We sell cordless garden tools and want a camera-guided robotic lawn mower for owners of small gardens who won't lay a boundary wire.
It will be sold beside our battery tools, so it has to use their battery.

1. Volume 20,000 a year. Factory cost aim €250 with battery, without dock.
2. Mow a 200 m² lawn on one charge: 1.5 hours at an average 40 W.
3. Battery: our 18 V, 4 Ah slide-on pack, 108 × 76 × 66 mm, 0.7 kg, with its standard receptacle. The owner removes it without tools.
4. Cutter speed 3,000 rpm. Cutting height adjustable from 25 to 50 mm without tools, in steps of 10 mm or less.
5. Climb 30 per cent slopes. Turn round within a strip 0.8 m wide.
6. Sense contact with an obstacle from ahead and from either front flank, at full speed, without damage. Survive kerbs.
7. Meet IEC 60335-2-107. The cutter stands still within 2 s of a stop command, a lift or an upset. A person standing over the mower can stop it with one hand.
8. IP45. It lives outdoors all season, in sun, rain and wet clippings.
9. At most 650 × 420 × 300 mm (length, width, height), to suit our carton and low shrubs. At most 12 kg, for one-handed carrying.
10. It must charge on our existing dock. The dock's tongue is 70 mm wide and enters the nose between 118 and 126 mm above the ground. Two sprung contacts under it, 40 mm apart, press down with 5 N each on surfaces 116.5 mm above the ground, and give 21 V, 1.5 A.
11. The owner can change worn cutting edges with a screwdriver.

We are a power-tool maker with our own assembly lines and toolroom. Suppliers within reach cast, machine, press, weld and finish metal, process plastics and rubber, and build electronics and motors.

# The design

**What the lawn asks**

I size for the 12 kg limit, 118 N. On a 30 per cent slope that gives 34 N downhill, plus about 11 N of rolling drag: 45 N at the wheels. The battery holds 72 Wh, and 40 W for 1.5 h takes 60. As the kerb blow I take 280 N at one front wheel's axle, over twice the limit weight.

**1. Turning round in 0.8 m**

Two driven rear wheels and two front casters let the mower turn about the middle of its rear axle. The nose sweeps 462 mm to one side and the rear corners about 210 to the other, so it needs 0.67 m. A steered axle at 45 degrees on a 400 mm wheelbase follows a 400 mm radius. Its half turn is 0.8 m across before the body's width is added, and it needs a steering drive as well.

**2. Wheels that climb**

The wheels are 210 mm across and 40 wide, with two staggered rows of 24 soft paddles, 10 high. Each needs 45 N × 0.105 m / 2 = 2.4 N m, and the gearmotor is rated at 2.5, with a peak of 4.5. A 260 mm wheel would need 2.9 N m. At 29 rpm the mower runs at 0.32 m/s. The gearmotor's own bearings carry the wheel. The battery sits over the axle, slightly to the rear, where its weight adds grip.

**3. Blades that give way**

Three 35 × 18 × 0.6 mm blades swing on a disc, with their tips on a 180 mm circle. A rigid steel bar of 180 × 30 × 2 would hold over 11 J at 3,000 rpm. One small blade weighs about 2.4 g, holds about 0.6 J, and can fold back under the disc. Each comes off with one screw. The brushless motor drives the disc directly: 0.16 N m at 3,000 rpm is 50 W. A fixed guard surrounds the blades with nearly 6 mm of room at the tips, and the swivelling casters pass 3 mm outside it.

**4. Setting the cut from above**

The motor stands in a cup that slides between two flats in the chassis. A dial under the lid turns a threaded sleeve round it. A single-start thread of 6 mm pitch would take nearly seven turns for 40 mm. Eight starts give a lead of 48 mm, so 300 degrees cover the whole range in nine clicks, 5 mm apart. So steep a thread may not hold by friction; a sprung detent holds it. A motor for the height would work too, but the cost aim rules it out.

**5. Keeping jets out round a moving motor**

Sealing the outer body would mean sealing lid, dial, stop button, hatch and window. Instead a tub and an inner cover form one sealed room, and the outer shell only sheds water. A 3 mm silicone cord in a 2.3 mm groove is squeezed by 23 per cent under 14 screws. A rubber bellows closes the gap round the moving cup, because clippings would wear a sliding seal. O-rings seal motors, dial shaft and battery receptacle. The battery bay lies outside this room, behind a hatch with a foam gasket.

**6. Feeling a tree, a lift and a hand**

- The bumper slides 8 mm on two ball-bearing rollers. The rear one sits in a V, so a push on a flank also drives the bumper back. Magnets leave Hall sensors on each side.
- Each caster stem drops 10 mm when the nose is lifted and takes its magnet away from a sensor. Both must drop to count, or every hollow would stop the mower.
- The stop button stands on top, 67 × 40 mm. Its two magnets act through the cover's wall, so no wire crosses the seal.
- Stop, lift and upset clear a hardware latch that works without the processor.

The caster stem is 8 mm drawn C45. The kerb blow acts 60 mm below the stem's lower cross hole, where the section modulus is about 46 mm³: 280 × 60 / 46 = 365 MPa in bending. That is below the yield of cold-drawn bar, but a blow two thirds as hard again could bend it. From the side the hole leaves only about 22 mm³, so the same blow gives 760 MPa and bends it. The stem must become thicker or lose that hole.

**7. Seeing without a mast**

One camera looks out under the brow of the top cap, 229 mm above the ground. A laser scanner 50 mm high on the 271 mm body would break the 300 mm limit and costs more.

**8. Power and leads**

One flat main board just ahead of the rear axle carries the supply and three motor drivers, with 15 plugs. The vision module hangs on an aluminium spreader under the cover. The cutter's lead has a free loop for its 40 mm of travel. Everything on the shell meets in one sealed 14-pole plug, so the shell comes off. Motors brake through their windings; mechanical brakes are left out for cost.

**Making 20,000 a year**

- Injection moulding for the plastics: a €20,000 mould adds €1 to each mower in the first year. It asks for draft, even walls of 2 to 3 mm and thin ribs.
- Glass-filled PP for tub, inner cover, guard, rims and caster wheels; ASA for the sunlit outer panels; PC for lid, window, lens and stop button; PP for the bumper, which must flex.
- Glass-filled PA6 for motor cup and disc; acetal for sleeve, dial shaft and caster bushes, which slide.
- TPE treads moulded onto the rims; an EPDM bellows.
- Sintered steel hubs with their D-holes pressed in; stamped, hardened and ground blades; bent stems; coiled springs.
- Bought: gearmotors, cutter motor, battery and receptacle, camera, vision module, lid latch, 688 bearings, seals, connectors and screws.

**Assembly and service**

1. Fit bumper sensors, gearmotors, casters and bumper to the tub.
2. Clamp the bellows below; lower the cutter unit from above; add sleeve, guard and dial shaft.
3. Fit main board and seal. Equip the inner cover, plug in its leads while it is held up, then screw it down.
4. Add dial, charging contacts, hatch and arch frame.
5. Build up the shell with cap, button and nose, plug it in and screw it on from below.
6. Fit the wheels, then the disc and the blades. The battery goes in last, so that nobody fits blades to a live mower.

The owner reaches the battery through the rear hatch and the blades from below. The shell's screws are also reached from below.

**Check against the brief**

1. Cost: not costed; to be priced before release. Camera, hand dial, winding brakes and moulded parts serve it.
2. 1.5 h at 40 W: met on paper, with 12 Wh left. Area: 0.18 × 0.32 × 5,400 = 311 m² before overlap and turns; 200 m² to be tested.
3. Battery: the 108 × 76 × 66 mm pack fits and slides out rearward by hand. The receptacle's rails and latch are drawn to assumed sizes, to be checked against the standard one.
4. Cutter: met; 3,000 rpm, 20 to 60 mm in 5 mm steps.
5. Slope: torque met, at 10 kg with 2.0 of the rated 2.5 N m; grip on wet grass to be tested. With shorted windings the mower may creep on a slope; how fast must be worked out, and whether the gearmotors need a brake. Turning: met, 0.67 m.
6. Contact: sensed from ahead and both flanks. At 10 kg and 0.32 m/s there is 0.51 J to absorb. The springs take 0.22 and the braked wheels must take the rest, so it may reach its end stop; to be tested, after adding the geared rotors' energy and matching the springs. Kerbs: missed in a side blow; to be tested with a changed stem.
7. One-hand stop: met, by the button on top. Safety standard and stopping time: to be tested; I estimate 1.4 s to standstill. A lift by the rear or one side alone relies on the tilt sensor. That must let a 30 per cent slope pass, so the rear edge, 455 mm behind the casters, can rise 455 × 0.29 = 130 mm with the blades turning: missed. Before release the rear needs a lift sensor of its own, and the latch must heed a single dropped caster, both tested against hollows. The underside is open, and the guard has a grass inlet in front that the foot probe must prove.
8. IP45: to be tested, above all the battery bay, which has only its gasket. Sun: not shown; the outer PP and PC parts need UV-stable grades, the ABS wheel covers and centre caps a UV-proof paint, and all of them a weathering test.
9. Size: met, about 566 × 372 × 271 mm. Mass: met, at an estimated 10 kg. One-handed carrying: missed, as the body has no handle. Before release it needs a folding one, which has 300 − 271 = 29 mm of height and must leave lid and stop button free. The model printed below still lacks this handle, the rear lift sensor, the latch that heeds a single caster and the changed stem.
10. Dock: contacts met, 40 mm apart at 116.5; the slot is 79 wide at the tongue's top. The tongue must end before the contact screws, 30 mm in; its length is to be asked. Charging to be tested.
11. Blades: met, one screw each.

design.py (build123d, millimetres) builds the pieces and their assembly, and ends with product, the parts list, where each made piece names the folder of its shop programs. Its other words: bodies: what moves as one, the first standing still; joins: how the copies of a body hold; joints: a tree, each at 0 in the pose drawn; after: joints that move first; holds_by: the pair that keeps a setting, or hand, or load; lifted: off the floor for this move; stops: copies that meet at the end of a range; couples: gears, screws, belts and cables; followers: pushed along until they touch; rolls: how it runs on the floor; springs: their two ends; cables: drawn only; order: each copy with the way it comes from, and how far; show: about six seconds of the product at work; comes_out: pulls right out; along: threaded on before the wire is fixed; bends: pressed aside as the other moves; yearly: how many are made in a year; spec: the ratings, loads, sizes and flows of such a product; turn: leaves its place by turning; drives: what moves each axis. Part 1 of 3:

FILE: design.py
"""Camera-guided robotic lawn mower. x runs forward from the rear axle, y to the left, z up from the ground."""

import functools
import math

from build123d import *


# ---------------------------------------------------------------- Moulding practice and fasteners
SKIN, WALL, THIN = 2.5, 3.0, 2.0  # walls of covers, of load-bearing pieces, of small pieces
DRAFT, GAP = 1.0, 0.4  # the usual draft; the seam between two covers
BOSS, PILOT, CLEAR = 8.4, 3.1, 4.4  # for the 3.9 housing screws
SMALL_BOSS, SMALL_PILOT, SMALL_CLEAR = 6.2, 2.3, 3.3  # for the 2.9 screws
LEAD_IN = 0.6  # the chamfer of bores and shaft ends
MAGNET_D, MAGNET_H, MAGNET_SEAT, MAGNET_GLUED = 8, 3, 7.9, 8.08
PIN_D, PIN_TIGHT, PIN_FREE = 3, 3, 3.6  # coiled spring pins as fitted (3.15 to 3.35 where free), and their holes

# ---------------------------------------------------------------- Skin
# Rings run from the rear centre along one side to the front centre; the other side is mirrored.
HULL = [  # the silver shell: one profile of (x, y, z) a row, from the sill up to the ridge
    [(-120, 0, 60), (-118, 0, 130), (-115, 0, 195), (-113, 0, 215), (-111, 0, 229), (-104, 0, 237), (-94, 0, 249), (-84, 0, 259), (-70, 0, 261), (-56, 0, 262)],
    [(-95, 115, 60), (-94, 112, 130), (-92, 108, 195), (-91, 106, 215), (-90, 103, 229), (-85, 94, 237), (-78, 76, 249), (-70, 56, 259), (-58, 33, 261), (-44, 9, 262)],
    [(-25, 160, 60), (-25, 156, 130), (-25, 150, 195), (-25, 147, 215), (-25, 143, 229), (-24, 130, 237), (-22, 105, 250), (-20, 78, 259), (-16, 45, 261), (-8, 12, 262)],
    [(45, 166, 60), (45, 161, 130), (45, 153, 195), (45, 149, 215), (45, 145, 228), (45, 132, 236), (45, 105, 248), (45, 75, 258), (45, 45, 261), (40, 12, 262)],
    [(118, 171, 60), (118, 166, 130), (118, 156, 190), (118, 149, 214), (118, 146, 225), (118, 136, 229), (118, 112, 236), (118, 85, 245), (114, 48, 256), (96, 12, 262)],
    [(190, 174, 60), (190, 167, 125), (190, 154, 180), (190, 147, 203), (190, 144, 213), (190, 134, 218), (190, 116, 224), (190, 95, 232), (182, 52, 246), (150, 12, 262)],
    [(264, 176, 60), (264, 166, 120), (264, 151, 170), (264, 145, 192), (264, 142, 202), (264, 132, 207), (264, 115, 215), (264, 95, 225), (250, 52, 240), (202, 11, 262)],
    [(320, 178, 60), (320, 166, 115), (320, 154, 155), (320, 147, 175), (320, 141, 187), (320, 130, 196), (320, 113, 208), (319, 92, 221), (300, 50, 237), (240, 10, 262)],
    [(360, 171, 60), (360, 162, 105), (360, 153, 132), (360, 146, 149), (360, 136, 165), (359, 124, 182), (358, 107, 200), (355, 86, 219), (332, 46, 236), (264, 9, 262)],
    [(398, 142, 60), (395, 136, 105), (393, 130, 132), (392, 125, 150), (391, 120, 166), (389, 112, 182), (385, 98, 200), (380, 77, 220), (353, 41, 236), (280, 8, 262)],
    [(428, 102, 60), (424, 98, 105), (421, 95, 132), (419, 93, 150), (418, 90, 166), (414, 85, 182), (407, 74, 200), (398, 58, 220), (367, 31, 236), (290, 6, 262)],
    [(440, 55, 60), (436, 53, 105), (433, 52, 132), (431, 51, 150), (430, 50, 166), (425, 47, 182), (417, 41, 200), (406, 32, 220), (374, 17, 236), (295, 3, 262)],
    [(442, 0, 60), (438, 0, 105), (435, 0, 132), (433, 0, 150), (432, 0, 166), (427, 0, 182), (419, 0, 200), (408, 0, 220), (376, 0, 236), (297, 0, 262)]]
SEAM = [(-21, 0), (-21, 38), (-19, 70), (-12, 92), (3, 103), (36, 118), (68, 130), (95, 138), (115, 143.5)]  # between shell and frame, in plan
FENDER = [(351, 86), (386, 170)]  # the shell's front edge, from the sill to the light strip
FRAME = {  # the black frame: side profiles of (x, z) by their y
    0: [(-97, 40), (-93, 196), (-45, 244), (-35, 261), (32, 263), (121, 206), (191, 40)],
    40: [(-96, 40), (-92, 196), (-45, 243), (-34, 261), (36, 262), (121, 206), (191, 40)],
    75: [(-95, 40), (-91, 196), (-44, 242), (-30, 257), (48, 257), (121, 206), (191, 40)],
    100: [(-93, 40), (-89, 190), (-45, 237), (-26, 251), (66, 248), (121, 206), (191, 40)],
    122: [(-93, 40), (-89, 187), (-54, 231), (-32, 243), (88, 238), (121, 206), (191, 40)],
    143: [(-94, 40), (-90, 186), (-60, 228), (-38, 241), (104, 236), (121, 206), (191, 40)],
    165: [(-94, 40), (-90, 186), (-60, 228), (-38, 240), (108, 237), (121, 206), (191, 40)],
    192: [(-94, 40), (-90, 186), (-60, 228), (-38, 240), (108, 237), (121, 206), (191, 40)]}
FRAME_RADII = (14, 30, 12, 22, 30)
ARCH = [(-108, 0), (-107, 60), (-100, 112), (-81, 142), (-38, 161), (10, 168), (70, 171), (120, 171), (170, 165), (215, 148), (250, 100), (260, 0)]  # its plan at the top
ARCH_FLARE, ARCH_BLEND = 11, 7  # from there down to the sills; the radius along their edges
WHEEL_OPENING = [(-130, 30), (-130, 135), (-56, 217), (62, 216), (112, 126), (124, 86), (124, 30)]
WHEEL_OPENING_RADII = (0, 0, 45, 55, 60, 0, 0)
SILL_Z, SILL_IN = 56, 163
SILL = {121: [(185, 75), (181, 79)], 169: [(185, 75), (174, 92)], 317: [(185, 75), (177, 84)]}  # (y, z) of both creases, by x
HATCH = [(90, 120), (87, 196), (74, 243)]  # its edge as (y, z)
HATCH_PIVOT, HATCH_OPEN, HATCH_HINGE = (-44, 235), 90, (40.4, 2.2)
GRIP = [(41, 186), (33, 234)]  # the finger recess in the hatch
INSERT, INSERT_RADII = [(122, 219), (266, 196), (307, 90), (134, 179)], (2, 2, 1.5, 2)  # the dark side panel as (x, z)
INSERT_PLANE = [(120, 142, 221), (266, 140, 198), (309, 171, 86)]
CAP = [[(68, 0, 200), (68, 36, 200), (69, 60, 200), (76, 78, 200), (100, 92, 200), (134, 103, 200), (177, 107, 200), (237, 106, 200), (296, 104, 200), (334, 101, 200), (368, 95, 200), (396, 80, 200), (415, 54, 200), (423, 26, 200), (425, 0, 200)],
       [(76, 0, 263), (76, 35, 262), (78, 55, 260), (86, 69, 258), (110, 81, 255), (143, 92, 253), (183, 97, 252), (241, 94, 251), (299, 88, 249), (337, 84, 248), (368, 78, 246), (395, 67, 244), (413, 47, 243), (420, 23, 243), (422, 0, 243)],
       [(87, 0, 276), (87, 32, 276), (92, 47, 276), (99, 56, 276), (119, 65, 276), (148, 74, 276), (185, 78, 276), (240, 75, 276), (297, 69, 276), (333, 64, 276), (361, 57, 276), (383, 48, 276), (396, 35, 276), (402, 17, 276), (404, 0, 276)]]
CROWN, CROWN_R = [(55, 269), (150, 271), (230, 269), (300, 265), (365, 258), (436, 246)], 310  # the cap's top: spine and cross radius
CAP_SCREWS = [(205, 81, 238), (338, 67, 232)]
SHELL_RIBS = (50, 130, 170, 245)
SHELL_OPENING, SHELL_OPENING_RADII = [(82, 67), (250, 69), (335, 56), (388, 60), (403, 34)], (25, 50, 50, 12, 20)  # under the cap
LID, LID_RADII, LID_FLOOR = [(87, 62), (190, 62), (306, 54)], (20, 900, 34), 246
LID_PIVOT, LID_OPEN, LID_REST = (103, 260), 100, (292, 30, 258)
KEYPAD_X, KEYPAD_SLOT, CONNECTOR_H = 160, (148, 157, -7.5, 7.5), 6.5  # the slot passes the plug on the keypad's tail
LID_CATCH, LATCH_D, LATCH_STROKE = (294, 255, 259), 10, (-2, 6)  # the push-push latch: its x, the tops of body and plunger
LID_PUSH = round(math.degrees(LATCH_STROKE[0] / (LID_CATCH[0] - LID_PIVOT[0])), 1)
RAIN_PINS, RAIN_Z, RAIN_PIN = [(162, -77), (175, -77)], 259, (11, 6.5, 4, 2.8)
RAIN_HOLE, RAIN_BOSS_Z, RAIN_THREAD, TAG = 2.95, 251, 5.5, (0.8, 11, 3.4)  # under each pin a nut holds a ring terminal: thickness, reach and barrel
WINDOW = [(340, 0), (342, 50), (356, 82), (378, 82), (395, 71), (405, 50), (410, 25), (411, 0)]  # the camera window's foot
WINDOW_X, BROW_Z, WINDOW_SCREW, CAMERA_SCREW, CAMERA_Z = 388, 240, (395, 36), (376, 23), 229
STOP, STOP_TOP, STOP_FLOOR, STOP_TRAVEL = (-13, 54, -20, 20), 266, 254, 4
STOP_X, STOP_LEG, STOP_SEAT, STOP_GUIDE = 19, (42, 9), 247, 232
STOP_RELIEF, STOP_GAP = 2.5, 0.5  # the rise of its skirt from the magnets to the rear; the magnets over the inner cover when pressed
NOSE_FOOT = [(290, 0), (292, 80), (305, 135), (335, 151), (364, 148), (395, 138), (420, 116), (434, 85), (440, 45), (442, 0)]
NOSE_TOP = [(290, 0), (292, 70), (305, 115), (335, 128), (360, 127), (386, 119), (407, 106), (422, 82), (429, 44), (431, 0)]
NOSE_Z, LENS_Z = (86, 157), 170
NOSE_SCREWS = [(413, 28), (403, 70)]
PORT = [(53, 108), (38, 128)]  # the charging port as (y, z)
BUMPER = [(284, 0), (286, 90), (303, 160), (338, 176), (376, 169), (410, 155), (434, 130), (451, 88), (458, 45), (460, 0)]
BUMPER_Z, BUMPER_END, BUMPER_TRAVEL, BUMPER_RIB = (51, 69, 84), 329, 8, 4.5
BUMPER_SEAMS, SEAM_W = [BUMPER[4], BUMPER[7]], 0.9  # the fine upright seams in its skirt
SILL_TAB = (328, 164.2, 68)  # reaches from the sill's end behind the bumper: front end, y, top

# ---------------------------------------------------------------- Chassis
TUB = [(-66, 84), (-34, 118), (44, 118), (104, 94), (312, 94), (340, 108), (387, 108)]
TUB_RADII = (16, 16, 30, 40, 24, 16, 20)
TUB_LOW, TUB_HIGH, TUB_STEP, RIM_Z, RIM_W = 72, 104, 136, 142, 5
SEAL_D, SEAL_GROOVE = 3, (3.6, 2.3)
SEAL_RIB = (-60, 76, 15, 1.4)  # under the inner cover, along the seal's rear run: x, half length, depth and thickness
COVER_GATE = (153, 84, 4.6)  # the stub of the inner cover's sprue, cut off level with that rib
DECK, GUSSETS = (114, 306, 140), (137, 168, 196, 222, 250, 274)  # the outer wall beside the cutter
REAR_DECK, FINGER_ROOM, WHEEL_WELL = (-86, -50, 100), 48, (-46, 101, 224)
DOWEL, DOWEL_D, SOCKET_DEPTH, SHRINK_PLAY = (182, 105, 153), 5, 2.5, 0.7  # the pegs that lead the cover on; the sockets that take the bosses of frame and shell
COVER_SCREWS = [(-76, 68), (-38, 127), (58, 123), (150, 104), (235, 104), (322, 109), (397, 64)]
FRAME_POSTS = [(-58, 116, 196), (128, 151, 160)]  # screw wells of the tub: x, y, top
SHELL_POSTS, SILL_SCREW, CLIP = [(86, 124, 212), (292, 118, 186)], (296, 169), (150, 11, 124)
HOUSING, HOUSING_TOP, HOOD_X, HOOD_TOP = (29, 300, 58), 236, 296, 169  # the raised parts of the inner cover
PACK, PACK_X, PACK_Z = (108, 76, 66), 26, 148  # a 20 V slide-on tool pack: sizes, front end, underside
PACK_RAIL, PACK_HOOK, PACK_RELEASE = (22.5, 26.2, 30, 5.2, 9), (-67, -59, 11), 3  # its receptacle: lip, wall and outside of a rail, underside and top of the lip; the latch's window and lift
PACK_BLADES, TERMINAL_Z, TERMINAL_HOLE, TERMINAL_SCREW = (-14, 0, 14), 160, 17, (19, 34.5, 151)
BAY_MOUTH = [(-79, 142), (-56, 220)]
GASKET = (3, 4, 0.4, 3.6)  # thickness, corner, and its edges outside the bay's mouth
CATCH, CATCH_MAGNET, STRIKE = (-76, 54, 156), (13, 4.5, 1.7), 1.5  # the hatch's pot magnets: face; diameter, height and floor
BOARD, BOARD_X, BOARD_Z, PCB = (100, 166), 78, 88, 1.6
BOARD_HOLES = [(x, y) for x in (-45, 45) for y in (-78, 0, 78)]
PLUGS = {"battery": (-41, -18), "charger": (-41, 16), "right motor": (-40, -58), "left motor": (-40, 46), "cutter": (38, -17), "vision": (42, 20),
         "right bumper": (42, -48), "left bumper": (42, 48), "right lift": (42, -62), "left lift": (42, 62), "right stop": (6, 76), "left stop": (22, 76),
         "keypad": (22, -76), "rain": (4, -76), "light": (-12, -76)}
HALL, HALL_SCREW, HALL_PEG, HALL_PLUG = (-4, 33, 12), 14, 30, 22.5  # the Hall board, measured from its sensor
HALL_TAILS = (4, 8, 2.2)  # the room behind the board for its plug's solder tails
VISION_X, VISION_HOLES, VISION_SPACER = 135, (58, 49), 4
SPREADER, SPREADER_STRIP = (48, 42), (3, 102, 3)  # inside half width and depth; thickness, length and bend radius
SOCKET, GROMMET, VENT = (330, -22, 16), (330, 22, 14), (195, -76, 5)  # place and hole
TRAY, CONTACT = (395.5, 426, 52), (403, 20, 115.5)
GUIDES, TONGUE, TONGUE_Z, GUIDE_Z = (354, 405), (337, 431, 50), 101, 97.7  # the bumper's slide, on two rollers
BUMPER_SWAY = 2  # how far the rear roller rides up each side of its V seat, while the bumper swings about the front one
BUMPER_TURN = round(math.degrees(BUMPER_SWAY / (GUIDES[1] - GUIDES[0])), 1)
BEARING = (8, 16, 5)  # size 688, in the casters and as those rollers
BUMPER_SPRING, SPRING_FINGER, BUMPER_MAGNET, BUMPER_SENSOR = (372, 398, 22, 93), (6, 3), (368, 37, 110), (4, 3.5)  # the sensor lies ahead of its magnet, and its board above
RETURN_SPRING = (10, 1, 7, 30, BUMPER_SPRING[1] - BUMPER_SPRING[0])  # outside, wire, coils, free and fitted length

# ---------------------------------------------------------------- Drive wheels
WHEEL_R, WHEEL_W, WHEEL_Y, TREAD_R, RIM_R, PADDLES = 105, 40, 160, 95, 88.5, 24
COVER_R, COVER_FINS, COVER_BLOCKS, COVER_SCREW_R, HUBCAP_R, HUBCAP_TURN = 84, 90, 5, 49, 36, 42
HUBCAP_DISH, HUBCAP_Z = (28, 31.5), (15, 18, 23)  # the dish's floor and edge; the heights of floor, rim and bar
WEB, WHEEL_BOLT_R, COVER_Z = (4, 7), 16, 11
MOTOR_Y, MOTOR_D, MOTOR_SQUARE, WHEEL_SHAFT, WHEEL_FLAT, HUB_PLAY = 132, 42, 45, 12, 5, 0.06

# ---------------------------------------------------------------- Cutter and height unit, drawn at a cut of 40
CUTTER_X, CUT_Z, LIFT, LEAD, STARTS, CLICKS = 243, 40, 20, 48, 8, 9
DIAL_TURN = 360 * LIFT / LEAD
CUP_Z, CUP_H, CUP_R, CUP_FLAT, CUP_WALL, CREST_R, CUP_BOLT_R = 64, 140, 35, 32, 3.4, 38, 20
WELL_Z, WELL_R, TUBE_TOP, NUT_Z, SLEEVE_TOP = 118, 57, 172, 179, 226
BOOT_R, BOOT_FOLD, BOOT_GAP, DIAL_LUG_R, DIAL_LUG_D, DETENT_R, DETENT_X = 48, 6, 1.5, 47, 6, 36, 203
BOOT_FLANGE, BOOT_BEAD, BOOT_SCREW_R, RING_R = 1.2, (60.5, 2.2, 1.2, 0.6), 68, 72  # the bead: radius, width, depth of its groove, squeeze
DISC_R, DISC_Z, DISC_BOLT_R, CUTTER_SHAFT, CUTTER_FLAT = 76, 48, 12, 8, 3
GUARD_R, GUARD_Z = 99, CUT_Z - 6  # its rim lies 5 under the blades and 3 under the heads of their screws
BLADE, BLADE_EYE, BLADE_HOLE, BLADE_BEVEL, BLADE_R = (35, 18, 0.6), 8, 6.3, 15, 63
DIAL_R, DIAL_Z, DIAL_SEAT = 29, 251, 243.5

# ---------------------------------------------------------------- Casters
CASTER, CASTER_R, CASTER_W, TRAIL, DROP = (366, 92), 35, 30, 16, 10
STEM_D, STEM_BEND, STEM_PINS, BUSH_Z, BUSH_D = 8, 13, (95, 143.5), (98.1, 130), 16
BUSH_SCREW_R, BUSH_ANGLES = 32, (72, 143)
TOWER_WEB = (141, 1.6)  # from each caster's tower to the tub's walls: top and thickness
STEM = [(-TRAIL, -16, CASTER_R), (-TRAIL, 26, CASTER_R), (-4, 26, 72), (0, 0, 84), (0, 0, 147)]


# ================================================================ Shapes that many pieces use
def slope(degrees):
    return math.tan(math.radians(degrees))


def polar(r, degrees):
    return r * math.cos(math.radians(degrees)), r * math.sin(math.radians(degrees))


def pairs(points):
    """Each point and its twin on the other side."""
    return [(p[0], s * p[1], *p[2:]) for p in points for s in (-1, 1)]


def both(*shapes):
    return [s for shape in shapes for s in (shape, shape.mirror(Plane.XZ))]


def outline(half):
    """A plan, anticlockwise, from the corners of its left side listed from rear to front."""
    return [(x, -y) for x, y in half] + list(half[::-1])


def rectangle(x0, x1, y0, y1):
    return [(x0, y0), (x1, y0), (x1, y1), (x0, y1)]


def mitre(a, b):
    """The step that lies 1 from two faces with the normals a and b."""
    return (a + b) / (1 + a.dot(b))


def rounded(points, radii):
    """A closed wire through corners, each rounded to its radius."""
    p, edges, arcs = [Vector(v) for v in points], [], []
    for k, r in enumerate(radii):
        if not r:
            arcs.append([p[k]] * 3)
            continue
        a, b = (p[k - 1] - p[k]).normalized(), (p[(k + 1) % len(p)] - p[k]).normalized()
        half = math.radians(a.get_angle(b)) / 2
        arcs.append((p[k] + a * (r / math.tan(half)), p[k] + (a + b).normalized() * (r / math.sin(half) - r), p[k] + b * (r / math.tan(half))))
    for k, r in enumerate(radii):
        edges += [Edge.make_three_point_arc(*arcs[k])] if r else []
        edges.append(Edge.make_line(arcs[k][2], arcs[(k + 1) % len(p)][0]))
    return Wire(edges)


def grown(corners, radii, by, z):
    """The wire of a plan at height z, moved outward."""
    p = [Vector(c) for c in corners]
    radii = radii if isinstance(radii, (list, tuple)) else [radii] * len(p)
    hand = math.copysign(1, sum(p[k - 1].cross(p[k]).Z for k in range(len(p))))
    out = [(p[k] - p[k - 1]).cross(Vector(0, 0, hand)).normalized() for k in range(len(p))]
    turns = [(out[k], out[(k + 1) % len(p)]) for k in range(len(p))]
    return rounded([v + mitre(a, b) * by + Vector(0, 0, z) for v, (a, b) in zip(p, turns)],
                   [r and max(r + by * math.copysign(1, a.cross(b).Z * hand), 0.3) for r, (a, b) in zip(radii, turns)])


def prism(corners, root, tip, radii=0, grow=0.0, draft=DRAFT, plane=Plane.XY):
    """A plan drawn from its root to its tip, where it is smaller by the draft."""
    if not draft:
        return plane * Solid.extrude(Face(grown(corners, radii, grow, root)), (0, 0, tip - root))
    return plane * Solid.make_loft([grown(corners, radii, grow, root), grown(corners, radii, grow - abs(tip - root) * slope(draft), tip)], True)


def peg(x, y, root, tip, d, draft=0.6, plane=Plane.XY):
    """A boss or hole, d across at its tip."""
    at, length = Plane((x, y, root), z_dir=(0, 0, tip - root)), abs(tip - root)
    return plane * (Solid.make_cone(d / 2 + length * slope(draft), d / 2, length, at) if draft else Solid.make_cylinder(d / 2, length, at))


def bore(x, y, z0, z1, d, plane=Plane.XY):
    return peg(x, y, z0, z1, d, 0, plane)


def pilot(x, y, mouth, end, d, plane=Plane.XY):
    """The cored hole for a thread-forming screw."""
    return peg(x, y, mouth, end, d + 0.15 - 2 * abs(end - mouth) * slope(0.6), 0.6, plane)


def lead_in(x, y, mouth, way, d, plane=Plane.XY):
    """The chamfer of a bore that is d across and runs one way (1 or -1) from a face."""
    return peg(x, y, mouth - way * 0.1, mouth + way * 2 * LEAD_IN, d - 2 * LEAD_IN, 45, plane)


def magnet_seat(x, y, mouth, way, d=MAGNET_GLUED):
    """A pocket with a lead-in, sunk one way (1 or -1) from a face."""
    r = d / 2
    return turned([(0, mouth - way), (r + 0.4, mouth - way), (r + 0.4, mouth), (r, mouth + 0.5 * way), (r, mouth + MAGNET_H * way), (0, mouth + MAGNET_H * way)]).moved(Pos(x, y))


def rib(a, b, root, tip, thick=1.6, draft=0.6):
    """A rib from a to b in plan, that thick at its tip."""
    a, b = Vector(a), Vector(b)
    side = (b - a).normalized().cross(Vector(0, 0, thick / 2))
    return prism([a - side, a + side, b + side, b - side], tip, root, draft=-draft)


def turned(profile, radii=None, x=0):
    """A profile of (r, z) revolved about an upright axis."""
    return Solid.revolve(Face(rounded([(x + r, 0, z) for r, z in profile], radii or [0] * len(profile))), 360, Axis((x, 0, 0), (0, 0, 1)))


def beyond(point, normal):
    """All that lies past a plane."""
    return Plane(point, z_dir=normal) * Solid.make_box(2000, 2000, 1000, Plane((-1000, -1000, 0)))


SIDE = Plane((0, 0, 0), (1, 0, 0), (0, -1, 0))  # (x, z) as seen from the right; heights run to the right
FRONT = Plane((0, 0, 0), (0, 1, 0), (1, 0, 0))  # (y, z) as seen from the front; heights run forward


def across(profile, y0, y1, radii=0, grow=0.0):
    return prism(profile, -y0, -y1, radii, grow, 0, SIDE)


def upright(half):
    """An outline across the mower, from the (y, z) of its left side listed upward."""
    return [*half, *((-y, z) for y, z in half[::-1])]


def stack(rings, wall=0.0, ruled=True):
    """A solid through closed rings, from a level bottom ring up to a level top ring. With wall: the room inside it, open below."""
    grid = [[Vector(p) for p in r] + [Vector(x, -y, z) for x, y, z in r[-2:0:-1]] for r in rings]
    count, up, wires = len(grid[0]), Vector(0, 0, 1), []
    steps = [sum((r[(k + 1) % count] - r[k]).length for r in grid) / len(grid) for k in range(count)]
    for i, ring in enumerate(grid):
        points = []
        for k, p in enumerate(ring):
            along = (ring[(k + 1) % count] - p) * (steps[k - 1] / steps[k]) + (p - ring[k - 1]) * (steps[k] / steps[k - 1])
            normals = [(grid[j + 1][k] - grid[j][k]).cross(along).normalized() for j in (i - 1, i) if 0 <= j < len(grid) - 1]
            points.append(p - mitre(normals[0], normals[-1] if 0 < i < len(grid) - 1 else up) * wall)
        wires.append(Wire([Edge.make_spline(points, periodic=True, parameters=[sum(steps[:k]) for k in range(count + 1)])]))
    return Solid.make_loft(wires, ruled)


def level(plan, z, grow=0.0):
    """A ring at one height, a little larger or smaller about the middle of the nose."""
    return [(x + grow * (x - 340) / 100, y + grow * y / 140, z) for x, y in plan]


def smoothed(points):
    """Points on the cubic B-spline that a profile spans, three to a step."""
    p = [Vector(v) for v in points]
    p = [p[0] * 2 - p[1], *p, p[-1] * 2 - p[-2]]
    blend = lambda a, b, c, d, t: (a * (1 - t) ** 3 + b * (3 * t ** 3 - 6 * t * t + 4) + c * (1 + 3 * t * (1 + t - t * t)) + d * t ** 3) / 6
    return [tuple(blend(*p[k:k + 4], j / 3)) for k in range(len(p) - 3) for j in range(3)] + [tuple(p[-2])]


def under(body, x, y):
    """The height of a body's top over a point."""
    return max(p.Z for p, _ in body.find_intersection_points(Axis((x, y, 0), (0, 0, 1))))


def roofed(body, x, y, tip, d, into=1.0):
    """A boss that rises from its tip to a sloping skin and so far into it, or a screw's hole that stops short of the skin."""
    z, r = under(body, x, y), d / 2
    lean = Vector(under(body, x - r, y) - under(body, x + r, y), under(body, x, y - r) - under(body, x, y + r), d).normalized()
    return (peg(x, y, z + 20, tip, d) if into > 0 else pilot(x, y, tip, z + 20, d)).cut(beyond(Vector(x, y, z) + lean * into, lean))


def plus(*shapes):
    add(list(shapes), clean=False)


def minus(*shapes):
    add(list(shapes), mode=Mode.SUBTRACT, clean=False)


# ================================================================ Outer bodies; with a wall, the room inside them
@functools.cache
def hull(wall=0.0):
    return stack(list(zip(*map(smoothed, HULL))), wall, ruled=False)


@functools.cache
def tail(wall=0.0):
    """The rear and both arches, before their sides are trimmed."""
    rows = [[(x, s * y, z) for x, z in profile] for s in (-1, 1) for y, profile in sorted(FRAME.items(), reverse=s < 0) if y or s > 0]
    rows = [list(map(Vector, row)) for row in zip(*map(smoothed, zip(*rows)))]
    wires = []
    for i, row in enumerate(rows):
        points = []
        for k, p in enumerate(row):
            along = rows[min(i + 1, len(rows) - 1)][k] - rows[max(i - 1, 0)][k]
            flats = [Vector(n.X, 0, n.Z) for j in (k - 1, k) if 0 <= j < len(row) - 1 for n in [(row[j + 1] - row[j]).cross(along).normalized()]]
            step = mitre(flats[0].normalized(), flats[1].normalized()) * (2 / (flats[0].length + flats[1].length)) if len(flats) > 1 else mitre(flats[0].normalized(), Vector(0, 0, 1))
            points.append(p - step * wall)
        wires.append(rounded(points, [0, *(r - wall * (k != 1) for k, r in enumerate(FRAME_RADII)), 0]))
    return Solid.make_loft(wires)


@functools.cache
def frame_body(wall=0.0):
    sides = stack([[(x + ARCH_FLARE * (x - 60) / 160, y + ARCH_FLARE * y / 172, 45) for x, y in ARCH], [(x, y * 0.99, 275) for x, y in ARCH]], wall)
    ends = min(SILL), max(SILL)
    sections = [Wire.make_polygon([(x + (wall - 0.03 * (80 - z)) * ((x == ends[0]) - (x == ends[1])), y, z) for y, z in
                                   [(low[0] + 1.2 - wall, 48 - wall), (low[0] - wall, low[1] - 0.4 * wall), (high[0] - 0.4 * wall, high[1] - wall), (SILL_IN - 14 + wall, high[1] + 2 - wall), (SILL_IN - 16 + wall, 48 - wall)]])
                for x, (low, high) in SILL.items()]
    body = (tail(wall) & sides).solid()
    brows = [e for e in body.edges() if min(abs((e @ t).Y) for t in (0, 0.5, 1)) > 100 and max((e @ t).Z for t in (0, 1)) > SILL_Z]
    return body.fillet(ARCH_BLEND - wall, brows).fuse(*both(Solid.make_loft(sections, True)))


def footprint(gap, wide):
    """The shell's plan, inside its seam by gap; ahead of the arches it is that wide."""
    half = [(x + gap * (1 if y < 95 else 0.4), y - gap * (y > 80)) for x, y in SEAM]
    line = [(x, s * y, 30) for s in (-1, 1) for x, y in half[::s] if y or s > 0]
    corners = [line[-1], (line[-1][0] + 1, wide or line[-1][1], 30), (480, wide or line[-1][1], 30)]
    corners += [(x, -y, z) for x, y, z in corners[::-1]]
    return Solid.extrude(Face(Wire([Edge.make_spline(line), *(Edge.make_line(a, b) for a, b in zip(corners, corners[1:]))])), (0, 0, 260))


@functools.cache
def crown(wall=0.0):
    half, wires = 120, []
    for x, z in CROWN:
        edge = z - CROWN_R + math.sqrt(CROWN_R ** 2 - half ** 2) - wall * 1.08
        a, b = (x, -half, edge), (x, half, edge)
        wires.append(Wire([Edge.make_three_point_arc(a, (x, 0, z - wall), b), *Wire.make_polygon([b, (x, half, 180), (x, -half, 180), a], close=False).edges()]))
    return Solid.make_loft(wires)


@functools.cache
def cap_body(wall=0.0):
    return stack(CAP, wall) & crown(wall)


@functools.cache
def nose_body(wall=0.0):
    return stack([level(NOSE_FOOT, NOSE_Z[0]), level(NOSE_TOP, NOSE_Z[1])], wall)


@functools.cache
def lens_body(wall=0.0):
    return stack([level(NOSE_TOP, NOSE_Z[1], 1.5), level(NOSE_TOP, NOSE_Z[1] + 8, 1), level(NOSE_TOP, LENS_Z - GAP, -2)], wall)


@functools.cache
def window_body(wall=0.0):
    return stack([level(WINDOW, 205, 1), level(WINDOW, 219, 0.5), level(WINDOW, 222, -3), level(WINDOW, BROW_Z, -5)], wall)


@functools.cache
def bumper_band(wall=0.0):
    return stack([level(BUMPER, BUMPER_Z[0], 0.7), level(BUMPER, BUMPER_Z[1]), level(NOSE_FOOT, BUMPER_Z[2])], wall)


# ================================================================ Shell and what it carries
def insert_place():
    """The left side panel's face; y runs down its rear edge."""
    a, b, c = map(Vector, INSERT_PLANE)
    face = Plane(a, z_dir=(b - a).cross(c - a))
    rear, heel = (face.intersect(Axis((x, 0, z), (0, 1, 0))) for x, z in INSERT[::3])
    return Plane(rear, face.z_dir.cross(rear - heel), face.z_dir)


def insert_corners():
    return [insert_place().intersect(Axis((x, 0, z), (0, 1, 0))) for x, z in INSERT]


def insert_pocket(wall=0.0):
    """The facet for the left side panel: open upward, with a ledge below and a bevel ahead."""
    out = insert_place().z_dir
    rear, top, tip, heel = (p - out * THIN for p in insert_corners())
    ledge, bevel = (tip - heel).cross(out).normalized(), Vector(slope(2), -slope(2), 1).cross(tip - top).normalized()
    pocket = prism(rectangle(100, 340, 120, 200), 70, 245, draft=0)
    for point, normal in ((top, out), (tip, ledge), (top, bevel), (rear - Vector(3.5, 0, 0), Vector(1, 0, slope(2)))):
        pocket &= beyond(point - normal * wall, normal)
    return pocket


def stop_pocket(wall=0.0):
    """The stop button's recess, with the well of its spring."""
    recess = prism(rectangle(-40, STOP[1] + 5, STOP[2] - 4, STOP[3] + 4), STOP_FLOOR - wall, 275, (0, 11, 11, 0), wall, -8)
    return recess.fuse(peg(STOP_X, 0, STOP_FLOOR + 1, STOP_SEAT - wall, 17 + 2 * wall, DRAFT))


def shell_opening(grow=0.0):
    return prism(outline(SHELL_OPENING), 200, 280, SHELL_OPENING_RADII + SHELL_OPENING_RADII[::-1], grow, 0)


@functools.cache
def shell_seat():
    """The shell with its seam, for what stands on it."""
    return hull(-GAP).cut(shell_opening(-GAP))


def shell_trims():
    """What is open under the shell: arches, sills and nose."""
    (x0, z0), (x1, z1) = FENDER
    leg = FRAME[143]
    return [across([(90, 40), (90, 227), (115, 227), (leg[5][0] + 1.5, leg[5][1]), (169, 95), (316, z0), (x0, z0), (x1, z1), (470, z1), (470, 40)], -200, 200).cut(across(rectangle(80, 130, 200, 240), -143, 143))]


@functools.cache
def make_shell():
    with BuildPart() as shell:
        add(hull() & footprint(GAP / 2, 200))
        room = hull(WALL).cut(stop_pocket(SKIN), *both(insert_pocket(SKIN)))
        minus(room)
        minus(*shell_trims())
        minus(stop_pocket(), *both(insert_pocket()))
        minus(shell_opening())
        # Ribs under the shoulders, bosses for the chassis and the nose, pads for the cap
        plus(*both(*(rib((x, 78), (x, 135), 256, under(hull(WALL), x, 118), 1.3) & hull(WALL - 1) & footprint(3, 200) for x in SHELL_RIBS)))
        plus(*(roofed(hull(WALL), x, y, z, BOSS) for x, y, z in pairs(SHELL_POSTS + [(*p, LENS_Z - GAP) for p in NOSE_SCREWS])))
        minus(*(roofed(hull(WALL), x, y, z - 1, PILOT, -0.1) for x, y, z in pairs(SHELL_POSTS + [(*p, LENS_Z - GAP) for p in NOSE_SCREWS])))
        plus(*(turned([(0, z - 10), (7, z - 10), (7.1, z - 4), (7, z), (0, z)]).moved(Pos(x, y)) for x, y, z in pairs(CAP_SCREWS)))
        minus(*(cut for x, y, z in pairs(CAP_SCREWS) for cut in (bore(x, y, z - 5, z + 1, CLEAR), peg(x, y, z - 11, z - WALL, 8.6, DRAFT))))
        # The stop button's guide, long enough not to jam under a push on the button's end
        top = STOP_TOP - SKIN - STOP_TRAVEL - 0.5
        plus(peg(STOP_X, 0, STOP_SEAT - 1, STOP_GUIDE, 12.6), peg(STOP_X, 0, STOP_SEAT - 1, top, 12.6))
        minus(peg(STOP_X, 0, top + 1, STOP_GUIDE - 1, BOSS + 0.2), *(bore(x, y, 245, 260, 12.6) for x, y in pairs([STOP_LEG])))
    return shell.part


def frame_trims():
    """What is open under the frame: wheels, hatch and the lower edge."""
    wheel = across(WHEEL_OPENING, 125, 200, WHEEL_OPENING_RADII) & beyond((0, 134, 120), (0, 1, -0.03))
    return [*both(wheel), hatch_outline(GAP, 3.5), across([(-130, 20), (-130, HATCH[0][1]), (60, HATCH[0][1]), (60, SILL_Z), (400, SILL_Z), (400, 20)], -200, 200),
            *both(prism(rectangle(100, 400, 100, SILL_IN), 30, 98, draft=0))]


def hatch_outline(gap=0.0, over=0.0):
    (y0, z0), (y1, z1), (y2, z2) = HATCH
    return prism(upright([(y0 + gap, z0 - 5 * gap), (y1 + gap, z1), (y2 + gap + 0.6 * over, z2 + over)]), -28, -120, (0, 20, 8 - over, 8 - over, 20, 0), 0.3, 0.6, FRONT)


@functools.cache
def make_frame():
    with BuildPart() as frame:
        add(frame_body())
        minus(frame_body(WALL))
        minus(footprint(-GAP / 2, 0))
        for trim in frame_trims():
            minus(trim)
        plus(*both(rib((max(SILL) - 2, SILL_TAB[1]), SILL_TAB[:2], SILL_Z, SILL_TAB[2], THIN)))
        # Bosses for the chassis
        plus(*(roofed(frame_body(WALL), x, y, z, BOSS) for x, y, z in pairs(FRAME_POSTS)), *(roofed(frame_body(WALL), x, y, TUB_LOW + WALL, SMALL_BOSS) for x, y in pairs([SILL_SCREW])))
        minus(*(roofed(frame_body(WALL), x, y, z - 1, PILOT, -0.1) for x, y, z in pairs(FRAME_POSTS)), *(roofed(frame_body(WALL), x, y, TUB_LOW, SMALL_PILOT, -0.1) for x, y in pairs([SILL_SCREW])))
    return frame.part


@functools.cache
def make_left_insert():
    """Drawn flat, face up."""
    corners = [insert_place().to_local_coords(p) for p in insert_corners()]
    with BuildPart() as panel:
        add(prism([(c.X, c.Y) for c in corners], -THIN, 0, INSERT_RADII, -0.3, 4))
    return panel.part


@functools.cache
def make_right_insert():
    with BuildPart() as panel:
        add(mirror(make_left_insert(), Plane.XZ, mode=Mode.PRIVATE))
    return panel.part


def lid_pocket(wall=0.0):
    return prism(outline(LID), LID_FLOOR - wall, 280, LID_RADII + LID_RADII[::-1], wall, -1.5)


def rain_pocket(wall=0.0):
    (x0, y), (x1, _) = RAIN_PINS
    return prism(rectangle(x0 - 6, x1 + 6, y - 6, y + 6), RAIN_Z - 2 - wall, 275, 5.8, wall, -6)


def window_opening():
    return prism(rectangle(WINDOW_X, 450, -110, 110), 190, BROW_Z, draft=DRAFT)


@functools.cache
def make_cap():
    rest_x, rest_y, rest_z = LID_REST
    with BuildPart() as cap:
        add(cap_body())
        minus(cap_body(SKIN).cut(lid_pocket(SKIN), rain_pocket(SKIN)))
        minus(lid_pocket(), rain_pocket(), window_opening())
        minus(shell_seat())
        # Round the dial: its opening and the ticks of its scale
        minus(bore(CUTTER_X, 0, 235, 250, 2 * DIAL_R + 3))
        minus(*(prism(rectangle(DIAL_R + 4, DIAL_R + 9, -0.6, 0.6), LID_FLOOR - 0.4, LID_FLOOR + 1, draft=0).moved(Pos(CUTTER_X, 0) * Rot(0, 0, DIAL_TURN * (2 * k / (CLICKS - 1) - 1))) for k in range(CLICKS)))
        # Stops for the lid's push, the hole of its latch, the keypad's slot, holes for the hinge block, and bosses
        plus(*(peg(rest_x, y, LID_FLOOR - 1, rest_z + LATCH_STROKE[0], 3.5, DRAFT) for y in (-rest_y, rest_y)))
        minus(bore(LID_CATCH[0], 0, 240, 250, LATCH_D + 0.1), prism(rectangle(*KEYPAD_SLOT), 240, 250, 1.5, draft=0), *(bore(LID_PIVOT[0] + 7, y, 240, 250, SMALL_CLEAR) for y in (-6, 6)))
        plus(*(roofed(crown(SKIN), x, y, z, BOSS) for x, y, z in pairs(CAP_SCREWS)), *(roofed(crown(SKIN), x, y, BROW_Z, SMALL_BOSS) for x, y in pairs([WINDOW_SCREW, CAMERA_SCREW])),
             *(peg(x, y, RAIN_Z - 3, RAIN_BOSS_Z, 7) for x, y in RAIN_PINS))
        minus(*(roofed(crown(SKIN), x, y, z - 1, PILOT, -0.1) for x, y, z in pairs(CAP_SCREWS)), *(roofed(crown(SKIN), x, y, BROW_Z - 1, SMALL_PILOT, -0.1) for x, y in pairs([WINDOW_SCREW, CAMERA_SCREW])),
              *(bore(x, y, 240, 265, RAIN_HOLE) for x, y in RAIN_PINS))
    return cap.part


def lid_outline():
    (x0, y0), *rest = LID
    radii = (LID_RADII[0] + 10, *LID_RADII[1:])
    return prism(outline([(x0 + 3.6, y0), *rest]), 240, 280, radii + radii[::-1], -0.1, 0)


def knuckle(x, z, y0, y1, top, r=3.6):
    """A hinge lug that hangs from above, with its draft."""
    lean = (top - z) * slope(2)
    side = across([(x - r - lean, top), (x - r + 0.1, z - r), (x + r - 0.1, z - r), (x + r + lean, top)], y0 - 1, y1 + 1, (0, r - 0.2, r - 0.2, 0))
    return side & prism(rectangle(x - 20, x + 20, y0, y1), z - r - 1, top + 1, draft=-0.6)


@functools.cache
def make_lid():
    """Flush with the cap. A push on its front edge frees the latch, which lifts the edge out for a finger."""
    x, z = LID_PIVOT
    rest_x, rest_y, rest_z = LID_REST
    with BuildPart() as lid:
        add(crown() & lid_outline())
        minus(crown(SKIN))
        plus(*both(knuckle(x, z, 14.5, 18, 268.2), knuckle(x, z, 21, 24.5, 268)))
        plus(*(roofed(crown(SKIN), rest_x, y, rest_z, 3.5) for y in (-rest_y, rest_y)), roofed(crown(SKIN), LID_CATCH[0], 0, LID_CATCH[2], 11))
        minus(bore(x, z, -30, 30, PIN_FREE, SIDE), magnet_seat(LID_CATCH[0], 0, LID_CATCH[2], 1))
    return lid.part


def hinge_block_body(wall=0.0):
    x, z = LID_PIVOT
    side = across([(x - 3.7, LID_FLOOR - 2), (x + 13.5, LID_FLOOR - 2), (x + 13, z - 3), (x + 4, z + 3.5), (x - 3.4, z + 3.5)], -20, 20, (0, 0, 3, 4, 3.4), -wall)
    return side & prism(rectangle(x - 20, x + 20, -14, 14), LID_FLOOR - wall, 280, grow=-wall, draft=0.6)


@functools.cache
def make_hinge_block():
    x, z = LID_PIVOT
    with BuildPart() as block:
        add(hinge_block_body())
        minus(hinge_block_body(1.8), prism(rectangle(x - 1.85, x + 11.6, -12.15, 12.15), LID_FLOOR - 1, LID_FLOOR + 2, draft=0.6, grow=0.08))
        plus(*(peg(x + 7, y, z + 4, LID_FLOOR, 5.4) & hinge_block_body(0.9) for y in (-6, 6)), *(peg(x + 7, y, LID_FLOOR + 2, LID_FLOOR, 5.4) for y in (-6, 6)))
        minus(*(pilot(x + 7, y, LID_FLOOR - 1, z - 2, SMALL_PILOT) for y in (-6, 6)), bore(x, z, -20, 20, PIN_TIGHT, SIDE))
    return block.part


@functools.cache
def make_window():
    with BuildPart() as window:
        add(window_body())
        minus(window_body(THIN), beyond((WINDOW_X + GAP, 0, 190), (-1, 0, slope(DRAFT))))
        minus(hull(-GAP), prism(rectangle(370, 401, -29, 29), 225, 250, 3, draft=0))
        minus(*(bore(x, y, 230, 250, SMALL_CLEAR) for x, y in pairs([WINDOW_SCREW])))
    return window.part


def behind_fender(lap):
    """All that lies behind the shell's front edge by more than lap."""
    (x0, z0), (x1, z1) = FENDER
    return beyond((x0 - lap, 0, z0), (z0 - z1, 0, x1 - x0))


def nose_middle(z0, z1):
    """The open middle of the flanges of nose panel and lens."""
    return prism(outline([(300, 114), (380, 111), (394, 98), (395, 60), (404, 40)]), z0, z1, (0, 10, 10, 10, 10) + (10, 10, 10, 10, 0), draft=0)


def port():
    return prism(upright(PORT), 420, 480, 2, draft=-1.5, plane=FRONT)


@functools.cache
def make_nose():
    top = LENS_Z - GAP - THIN
    with BuildPart() as nose:
        add(nose_body())
        minus(nose_body(SKIN))
        minus(behind_fender(9), nose_middle(140, 170), port())
        # Screw wells that carry the lens
        plus(*(peg(x, y, NOSE_Z[1] - 1, top, 12.4, DRAFT) for x, y in pairs(NOSE_SCREWS)))
        minus(*(cut for x, y in pairs(NOSE_SCREWS) for cut in (peg(x, y, NOSE_Z[1] - 4, top - SKIN, 8.4, DRAFT), bore(x, y, 150, 175, CLEAR))))
    return nose.part


@functools.cache
def make_lens():
    with BuildPart() as lens:
        add(lens_body())
        minus(lens_body(THIN))
        minus(behind_fender(-GAP), nose_middle(150, 180), *(bore(x, y, 160, 175, CLEAR) for x, y in pairs(NOSE_SCREWS)))
    return lens.part


def stop_relief():
    """All that lies under the slope of the stop button's skirt."""
    return beyond((STOP_LEG[0], 0, STOP_FLOOR + STOP_TRAVEL), (-STOP_RELIEF, 0, STOP[0] - STOP_LEG[0]))


@functools.cache
def make_stop_button():
    plan, low, tip = rectangle(*STOP), STOP_FLOOR + STOP_TRAVEL, HOUSING_TOP + STOP_TRAVEL + STOP_GAP
    with BuildPart() as button:
        add(prism(plan, low, STOP_TOP, 6, draft=4))
        chamfer(button.edges().group_by(Axis.Z)[-1], 1.5)
        minus(prism(plan, low - 1, STOP_TOP - SKIN, 6, -THIN, 4))
        # The skirt rises to the rear, so that a push on that end takes the magnets down before the skirt lands
        minus(stop_relief())
        # The greased stem that keeps it, and two legs for its magnets
        plus(peg(STOP_X, 0, STOP_TOP - 1, STOP_GUIDE, BOSS - 0.2), *(peg(x, y, STOP_TOP - 1, tip, 10.8) for x, y in pairs([STOP_LEG])))
        minus(pilot(STOP_X, 0, STOP_GUIDE - 1, STOP_TOP - SKIN, PILOT), *(cut for x, y in pairs([STOP_LEG]) for cut in (magnet_seat(x, y, tip, 1), peg(x, y, tip, STOP_TOP - SKIN, 6.4))))
    return button.part


def bay_mouth(ahead=0.0):
    """The plane in which the battery bay ends; its heights run forward."""
    (x0, z0), (x1, z1) = BAY_MOUTH
    normal = Vector(z1 - z0, 0, x0 - x1).normalized()
    return Plane(Vector(x0, 0, z0) + normal * ahead, (0, 1, 0), normal)


def bay_outline():
    return rectangle(-PACK[1] / 2 - 2, PACK[1] / 2 + 2, RIM_Z + WALL, PACK_Z + PACK[2] + 2)


def grip_pocket(wall=0.0):
    (x0, z0), (x1, z1) = FRAME[0][1:3]
    out = Vector(z0 - z1, 0, x1 - x0).normalized()
    return prism(upright(GRIP), -30, -130, (0, 8, 8, 0), wall, -3, FRONT) & beyond(Vector(x0, 0, z0) - out * (2.5 + wall), out)


@functools.cache
def make_hatch():
    (x, z), (middle, half) = HATCH_PIVOT, HATCH_HINGE
    mouth = bay_mouth(-2)
    with BuildPart() as hatch:
        add(tail(-1.0) & hatch_outline())
        room = tail(SKIN - 1).cut(grip_pocket(SKIN))
        # The rim that carries the gasket, forked hinge lugs, seats for the strikes and buffers for the pack
        rim = prism(bay_outline(), -50, -100, 4, SKIN, -0.6, FRONT).cut(prism(bay_outline(), -49, -101, 4, 0.5, 0.6, FRONT), beyond(mouth.origin, mouth.z_dir))
        eye = across([(x + 3.6, z - 3.6), (x + 3.6, z + 3.6), (x - 6, z + 4), (x - 14, z - 4.2)], 30, 50, (3.4, 3.4, 0, 0))
        heel = across([(x + 14, z - 3.6), (x + 12, z + 7.2), (x, z + 7.5), (x - 14, z - 4)], 30, 50, (1, 4, 0, 0))  # it ends the opening
        lugs = both(*(side & prism(rectangle(y0, y0 + thick, 220, 250), tip, x - 20, draft=-0.55, plane=FRONT) for side, y0, thick, tip in ((heel, middle - half - 4.5, 3.8, x + 15), (eye, middle + half + 0.6, 3, x + 4))))
        face, d = CATCH[0] - 0.5, CATCH_MAGNET[0]
        seats = [peg(y, h, -100, face, d + 2.4, plane=FRONT) for _, y, h in pairs([CATCH])]
        buffers = [FRONT * rib((y, 158), (y, 178), -100, PACK_X - PACK[0] - 1, 1.4) for y in (-20, 20)]
        minus(room.cut(rim, *lugs, *seats, *buffers), grip_pocket())
        minus(*both(bore(x, z, -middle - 7, 7.2 - middle, PIN_FREE, SIDE)))
        minus(*(cut for _, y, h in pairs([CATCH]) for cut in (bore(y, h, face + 1, CATCH[0] - STRIKE, d + 0.1, FRONT), peg(y, h, -70, -90, d - 2.8, plane=FRONT))))
    return hatch.part


def gasket_plan():
    """The mouth of the bay, in its own plane."""
    return rectangle(-PACK[1] / 2 - 2, PACK[1] / 2 + 2, WALL, WALL + round((PACK_Z + PACK[2] + 2 - RIM_Z - WALL) / bay_mouth().y_dir.Z))


@functools.cache
def make_gasket():
    """Soft closed-cell foam, 3 thick and squeezed to 2 by about 25 N; drawn flat"""
    thick, corner, inner, outer = GASKET
    with BuildPart() as gasket:
        add(prism(gasket_plan(), -thick, 0, corner, outer, 0))
        minus(prism(gasket_plan(), -thick - 1, 1, corner, inner, 0))
    return gasket.part


def bumper_tongue(wall=0.0):
    x0, x1, y = TONGUE
    return prism(rectangle(x0, x1, -y, y), BUMPER_Z[2] - 2 - 2 * wall, TONGUE_Z - wall, 8, -wall, 2)


def spring_troughs(wall=0.0):
    """Each keeps its spring 0.8 longer than fitted; the tub's finger comes down the slot, and its ramp takes the spring over."""
    x0, x1, y, z = BUMPER_SPRING
    r, half, top = RETURN_SPRING[0] / 2 + 0.2, SPRING_FINGER[1] / 2 + 1.6, TONGUE_Z + 1 - 2 * wall
    bed = prism(rectangle(x0 - 0.8, x1, y - r, y + r), z - r - wall, top, 0.6, wall, -0.6)
    slot = prism(rectangle(x0 - SPRING_FINGER[0] - 0.5, x0 + BUMPER_TRAVEL + 0.6, y - half, y + half), z - r - (wall or 4), top, 0.6, wall, -0.6)
    return both(bed.fuse(slot))


def roller_windows():
    """A slot for the front roller. The rear one sits in a V, so that a push from the side drives the bumper back too."""
    (rear, front), r = GUIDES, BEARING[1] / 2 + 0.15
    way = [(rear, 0), *((rear + x, y) for x, y in outline([(BUMPER_SWAY, BUMPER_SWAY), (BUMPER_TRAVEL, 0.5)]))]
    return [prism(way, 95, 105, 0.05, r, 0), prism(rectangle(front - r - 0.3, front + r + BUMPER_TRAVEL, -r, r), 95, 105, r - 0.05, draft=0)]


def bumper_middle():
    """Open for the casters, on both sides of the tongue."""
    x0, _, y = TONGUE
    return prism([(250, -146), (345, -144), (388, -132), (414, -110), (428, -80), (430, -y - 3), (x0 - 3, -y - 3), (x0 - 3, y + 3), (430, y + 3), (428, 80), (414, 110), (388, 132), (345, 144), (250, 146)],
                 40, 110, (0, 40, 40, 40, 40, 3, 10, 10, 3, 40, 40, 40, 40, 0), draft=0)

@functools.cache
def make_bumper():
    with BuildPart() as bumper:
        add(bumper_band())
        # Seams down its skirt, and fine ribs over the front of its shoulder
        lines = [(Vector(a), Vector(b) - Vector(a)) for a, b in zip(level(BUMPER_SEAMS, BUMPER_Z[0], 0.7), level(BUMPER_SEAMS, BUMPER_Z[1]))]
        minus(*both(*(Solid.make_cylinder(SEAM_W / 2, 1.2 * way.length, Plane(foot - way * 0.1, z_dir=way)) for foot, way in lines)))
        grooves = [prism(rectangle(400, 470, y - 0.9, y + 0.9), BUMPER_Z[1] + 1, BUMPER_Z[2] + 0.2, draft=0) for k in range(-26, 27) for y in [k * BUMPER_RIB]]
        minus(*Compound(grooves).cut(bumper_band().moved(Pos(-1.4, 0, 0.4))).solids())
        plus(bumper_tongue())
        minus(bumper_band(WALL).fuse(bumper_tongue(WALL)))
        minus(bumper_middle(), beyond((BUMPER_END, 0, BUMPER_Z[0]), (-1, 0, 0.02)))
        # A cross wall and ribs box its front and tie it to the tongue
        wall, low, top = TONGUE[1] - 0.8, BUMPER_Z[0] + 5, BUMPER_Z[2]
        plus(*(web & bumper_band(WALL - 0.6) for web in (rib((wall, -140), (wall, 140), top, low, 2), *(rib((wall, y), (470, y), top, low + 1, 1.5) for y in (-84, -48, -16, 16, 48, 84)))))
        plus(*both(rib((wall - 24, 32), (wall - 0.5, 32), TONGUE_Z - 1, top - 12, 1.6), rib((wall - 22, 48), (wall - 0.5, 48), top + 2, top - 20, 1.6)))
        # Troughs for the springs, slots for the rollers, seats for the magnets, which the tub's domes shut in
        x, y, top = BUMPER_MAGNET
        plus(*spring_troughs(THIN), *(peg(x, s, TONGUE_Z - 1, top, 11) for s in (-y, y)))
        minus(*spring_troughs(), *roller_windows())
        minus(*(cut for s in (-y, y) for cut in (magnet_seat(x, s, top, -1, MAGNET_SEAT), peg(x, s, TONGUE_Z - 4, top - MAGNET_H - 1.5, 6.6))))
    return bumper.part


# ================================================================ Chassis
def tub_plan(root, tip, grow=0.0, draft=0.0):
    return prism(outline(TUB), root, tip, TUB_RADII + TUB_RADII[::-1], grow, draft)


def tub_body(wall=0.0):
    """Deep at the rear for motors and board, shallow over the cutter and the casters."""
    step = across([(TUB_STEP - wall, 60), (TUB_STEP + 3 - wall, TUB_HIGH + wall), (420, TUB_HIGH + wall), (420, 60)], -150, 150, (0, 6 + wall, 0, 0))
    return tub_plan(RIM_Z + wall, TUB_LOW + wall, -wall + wall * slope(1.5), 1.5).cut(step, peg(CUTTER_X, 0, TUB_HIGH - 1, WELL_Z + wall, 2 * (WELL_R + wall), 1.5))


def rim_point(x, y):
    """The nearest point in the middle of the tub's wall."""
    return tuple(grown(outline(TUB), TUB_RADII + TUB_RADII[::-1], -1.5, 0).distance_to_with_closest_points(Vector(x, y))[1])[:2]


def lug(x, y, root, tip, d):
    """A flat arm from the tub's wall out to a screw."""
    a, b = Vector(rim_point(x, y)), Vector(x, y)
    way = (b - a).normalized() * (d / 2)
    side = way.cross(Vector(0, 0, 1))
    return prism([a - side, a + side, b + way + side, b + way - side], root, tip, (0, 0, d / 2 - 0.3, d / 2 - 0.3), draft=0)


def double_d(r, flat, root, tip, draft=0.0):
    """A round bar with two flats, r and flat at its tip."""
    spread = abs(tip - root) * slope(draft)
    return peg(0, 0, root, tip, 2 * r, draft) & prism(rectangle(-60, 60, -flat, flat), root, tip, grow=spread, draft=draft)


def motor_seat():
    """On the left wall: a ring for the O-ring, four bosses and their webs; all point outward."""
    root, half = -(TUB[1][1] - 3), MOTOR_SQUARE / 2
    corners = [(a * half, WHEEL_R + b * half) for a in (-1, 1) for b in (-1, 1)]
    return [peg(0, WHEEL_R, root, -MOTOR_Y, MOTOR_D + 8, plane=SIDE), *(peg(x, z, root, -MOTOR_Y, BOSS, plane=SIDE) for x, z in corners),
            *(SIDE * rib((x * 0.72, WHEEL_R + (z - WHEEL_R) * 0.72), (x, z), root, 1 - MOTOR_Y, 2) for x, z in corners)]


def motor_bore():
    return peg(0, WHEEL_R, -MOTOR_Y - 1, -111, MOTOR_D + 0.5, plane=SIDE)


def tray_pocket(wall=0.0):
    x0, _, y = TRAY
    return prism(rectangle(x0, 480, -y, y), FLANGE_Z + 1, TUB_HIGH + WALL - wall, grow=wall, draft=0.6)


def contact_saddle():
    """Carries the left charging contact and keeps it from turning."""
    (x, y, z), (thick, width, _) = CONTACT, CONTACT_STRIP
    return rib((x + 12, y - 7.5), (x + 12, y + 7.5), TUB_HIGH + 1, z + thick, 2).cut(prism(rectangle(x, x + 20, y - width / 2, y + width / 2), z, z + 2, grow=0.15, draft=0))


def outrigger():
    """A foot on the left skirt, to which the sill's front end is screwed."""
    (x, y), skirt, top = SILL_SCREW, DECK[2], TUB_LOW + WALL
    pad = across([(x - 6, TUB_LOW), (x + 6, TUB_LOW), (x + 9.5, FLANGE_Z + 1), (x - 9.5, FLANGE_Z + 1)], skirt - 2, skirt + 3) & beyond((x, skirt + 0.1, FLANGE_Z + 1), (0, -1, -0.011))
    foot = prism(rectangle(x - 6, x + 6, skirt - 1, y + 5), TUB_LOW, top, (0, 0, 4, 4), draft=0)
    return [pad, foot, rib((x, skirt - 1), (x, SILL_IN - 2), top - 1, top + 26, 2).cut(beyond((x, SILL_IN - 2, top + 3), (0, 1, 1)))]


def tower_webs():
    """Tie the left caster's tower to the wall beside it and to the wall ahead of it."""
    (x, y), (front, side) = CASTER, TUB[-1]
    return [rib(CASTER, end, TUB_HIGH + WALL - 1, *TOWER_WEB) for end in ((x, side - THIN), (front - SKIN, y))]


def guide_bore(wall=0.0):
    return double_d(CREST_R + 0.25 + wall, CUP_FLAT + 0.25 + wall, WELL_Z - 1, TUBE_TOP, 0.55).moved(Pos(CUTTER_X, 0))


def post_slot(x, y, posts, root, tip, d, draft=0.0):
    """A slot that points at the middle of a cover's posts: together they centre it, however differently the two mouldings shrink."""
    middle, half = sum(p[0] for p in posts) / len(posts), d / 2 + SHRINK_PLAY
    return prism(rectangle(-half, half, -d / 2, d / 2), root, tip, d / 2 - 0.05, draft=-draft).moved(Pos(x, y) * Rot(0, 0, math.degrees(math.atan2(y, x - middle))))


def spring_finger():
    """Hangs from the floor behind the left spring; its lower front edge is a ramp."""
    (x, _, y, z), (length, width), r = BUMPER_SPRING, SPRING_FINGER, RETURN_SPRING[0] / 2
    return prism(rectangle(x - length, x - 0.15, y - width / 2, y + width / 2), z - r - 3, TUB_HIGH + 2, draft=-0.55).cut(beyond((x - 0.15, y, z - r), (2, 0, -1)))


def hall_posts(place, root):
    """A screw boss and a locating peg, from the wall at root (measured in the board's frame) up to its back."""
    return [place * s for s in (peg(HALL_SCREW, 0, root, 0, SMALL_BOSS), peg(HALL_PEG, 0, root, 0, 3.6), bore(HALL_PEG, 0, -1, PCB + 0.4, 1.9))]


BUMPER_HALLS = [Pos(x + BUMPER_SENSOR[0], y, z + BUMPER_SENSOR[1]) * Rot(0, 0, -math.copysign(90, y)) for x, y, z in pairs([BUMPER_MAGNET])]
STOP_HALLS = [Pos(x, y, HOUSING_TOP - WALL - 1) * Rot(180, 0, 0) for x, y in pairs([STOP_LEG])]
LIFT_HALLS = [Pos(x, y, HOOD_TOP - WALL - 7) * Rot(0, 0, -math.copysign(90, y)) * Rot(180, 0, 0) for x, y in pairs([CASTER])]
BUSH_SCREWS = pairs([(CASTER[0] + x, CASTER[1] - y) for a in BUSH_ANGLES for x, y in [polar(BUSH_SCREW_R, a)]])
BOOT_SCREWS = [polar(BOOT_SCREW_R, a) for a in range(0, 360, 60)]
TOWER_TOP, FLANGE_Z = 152, RIM_Z - SEAL_GROOVE[1] - SKIN
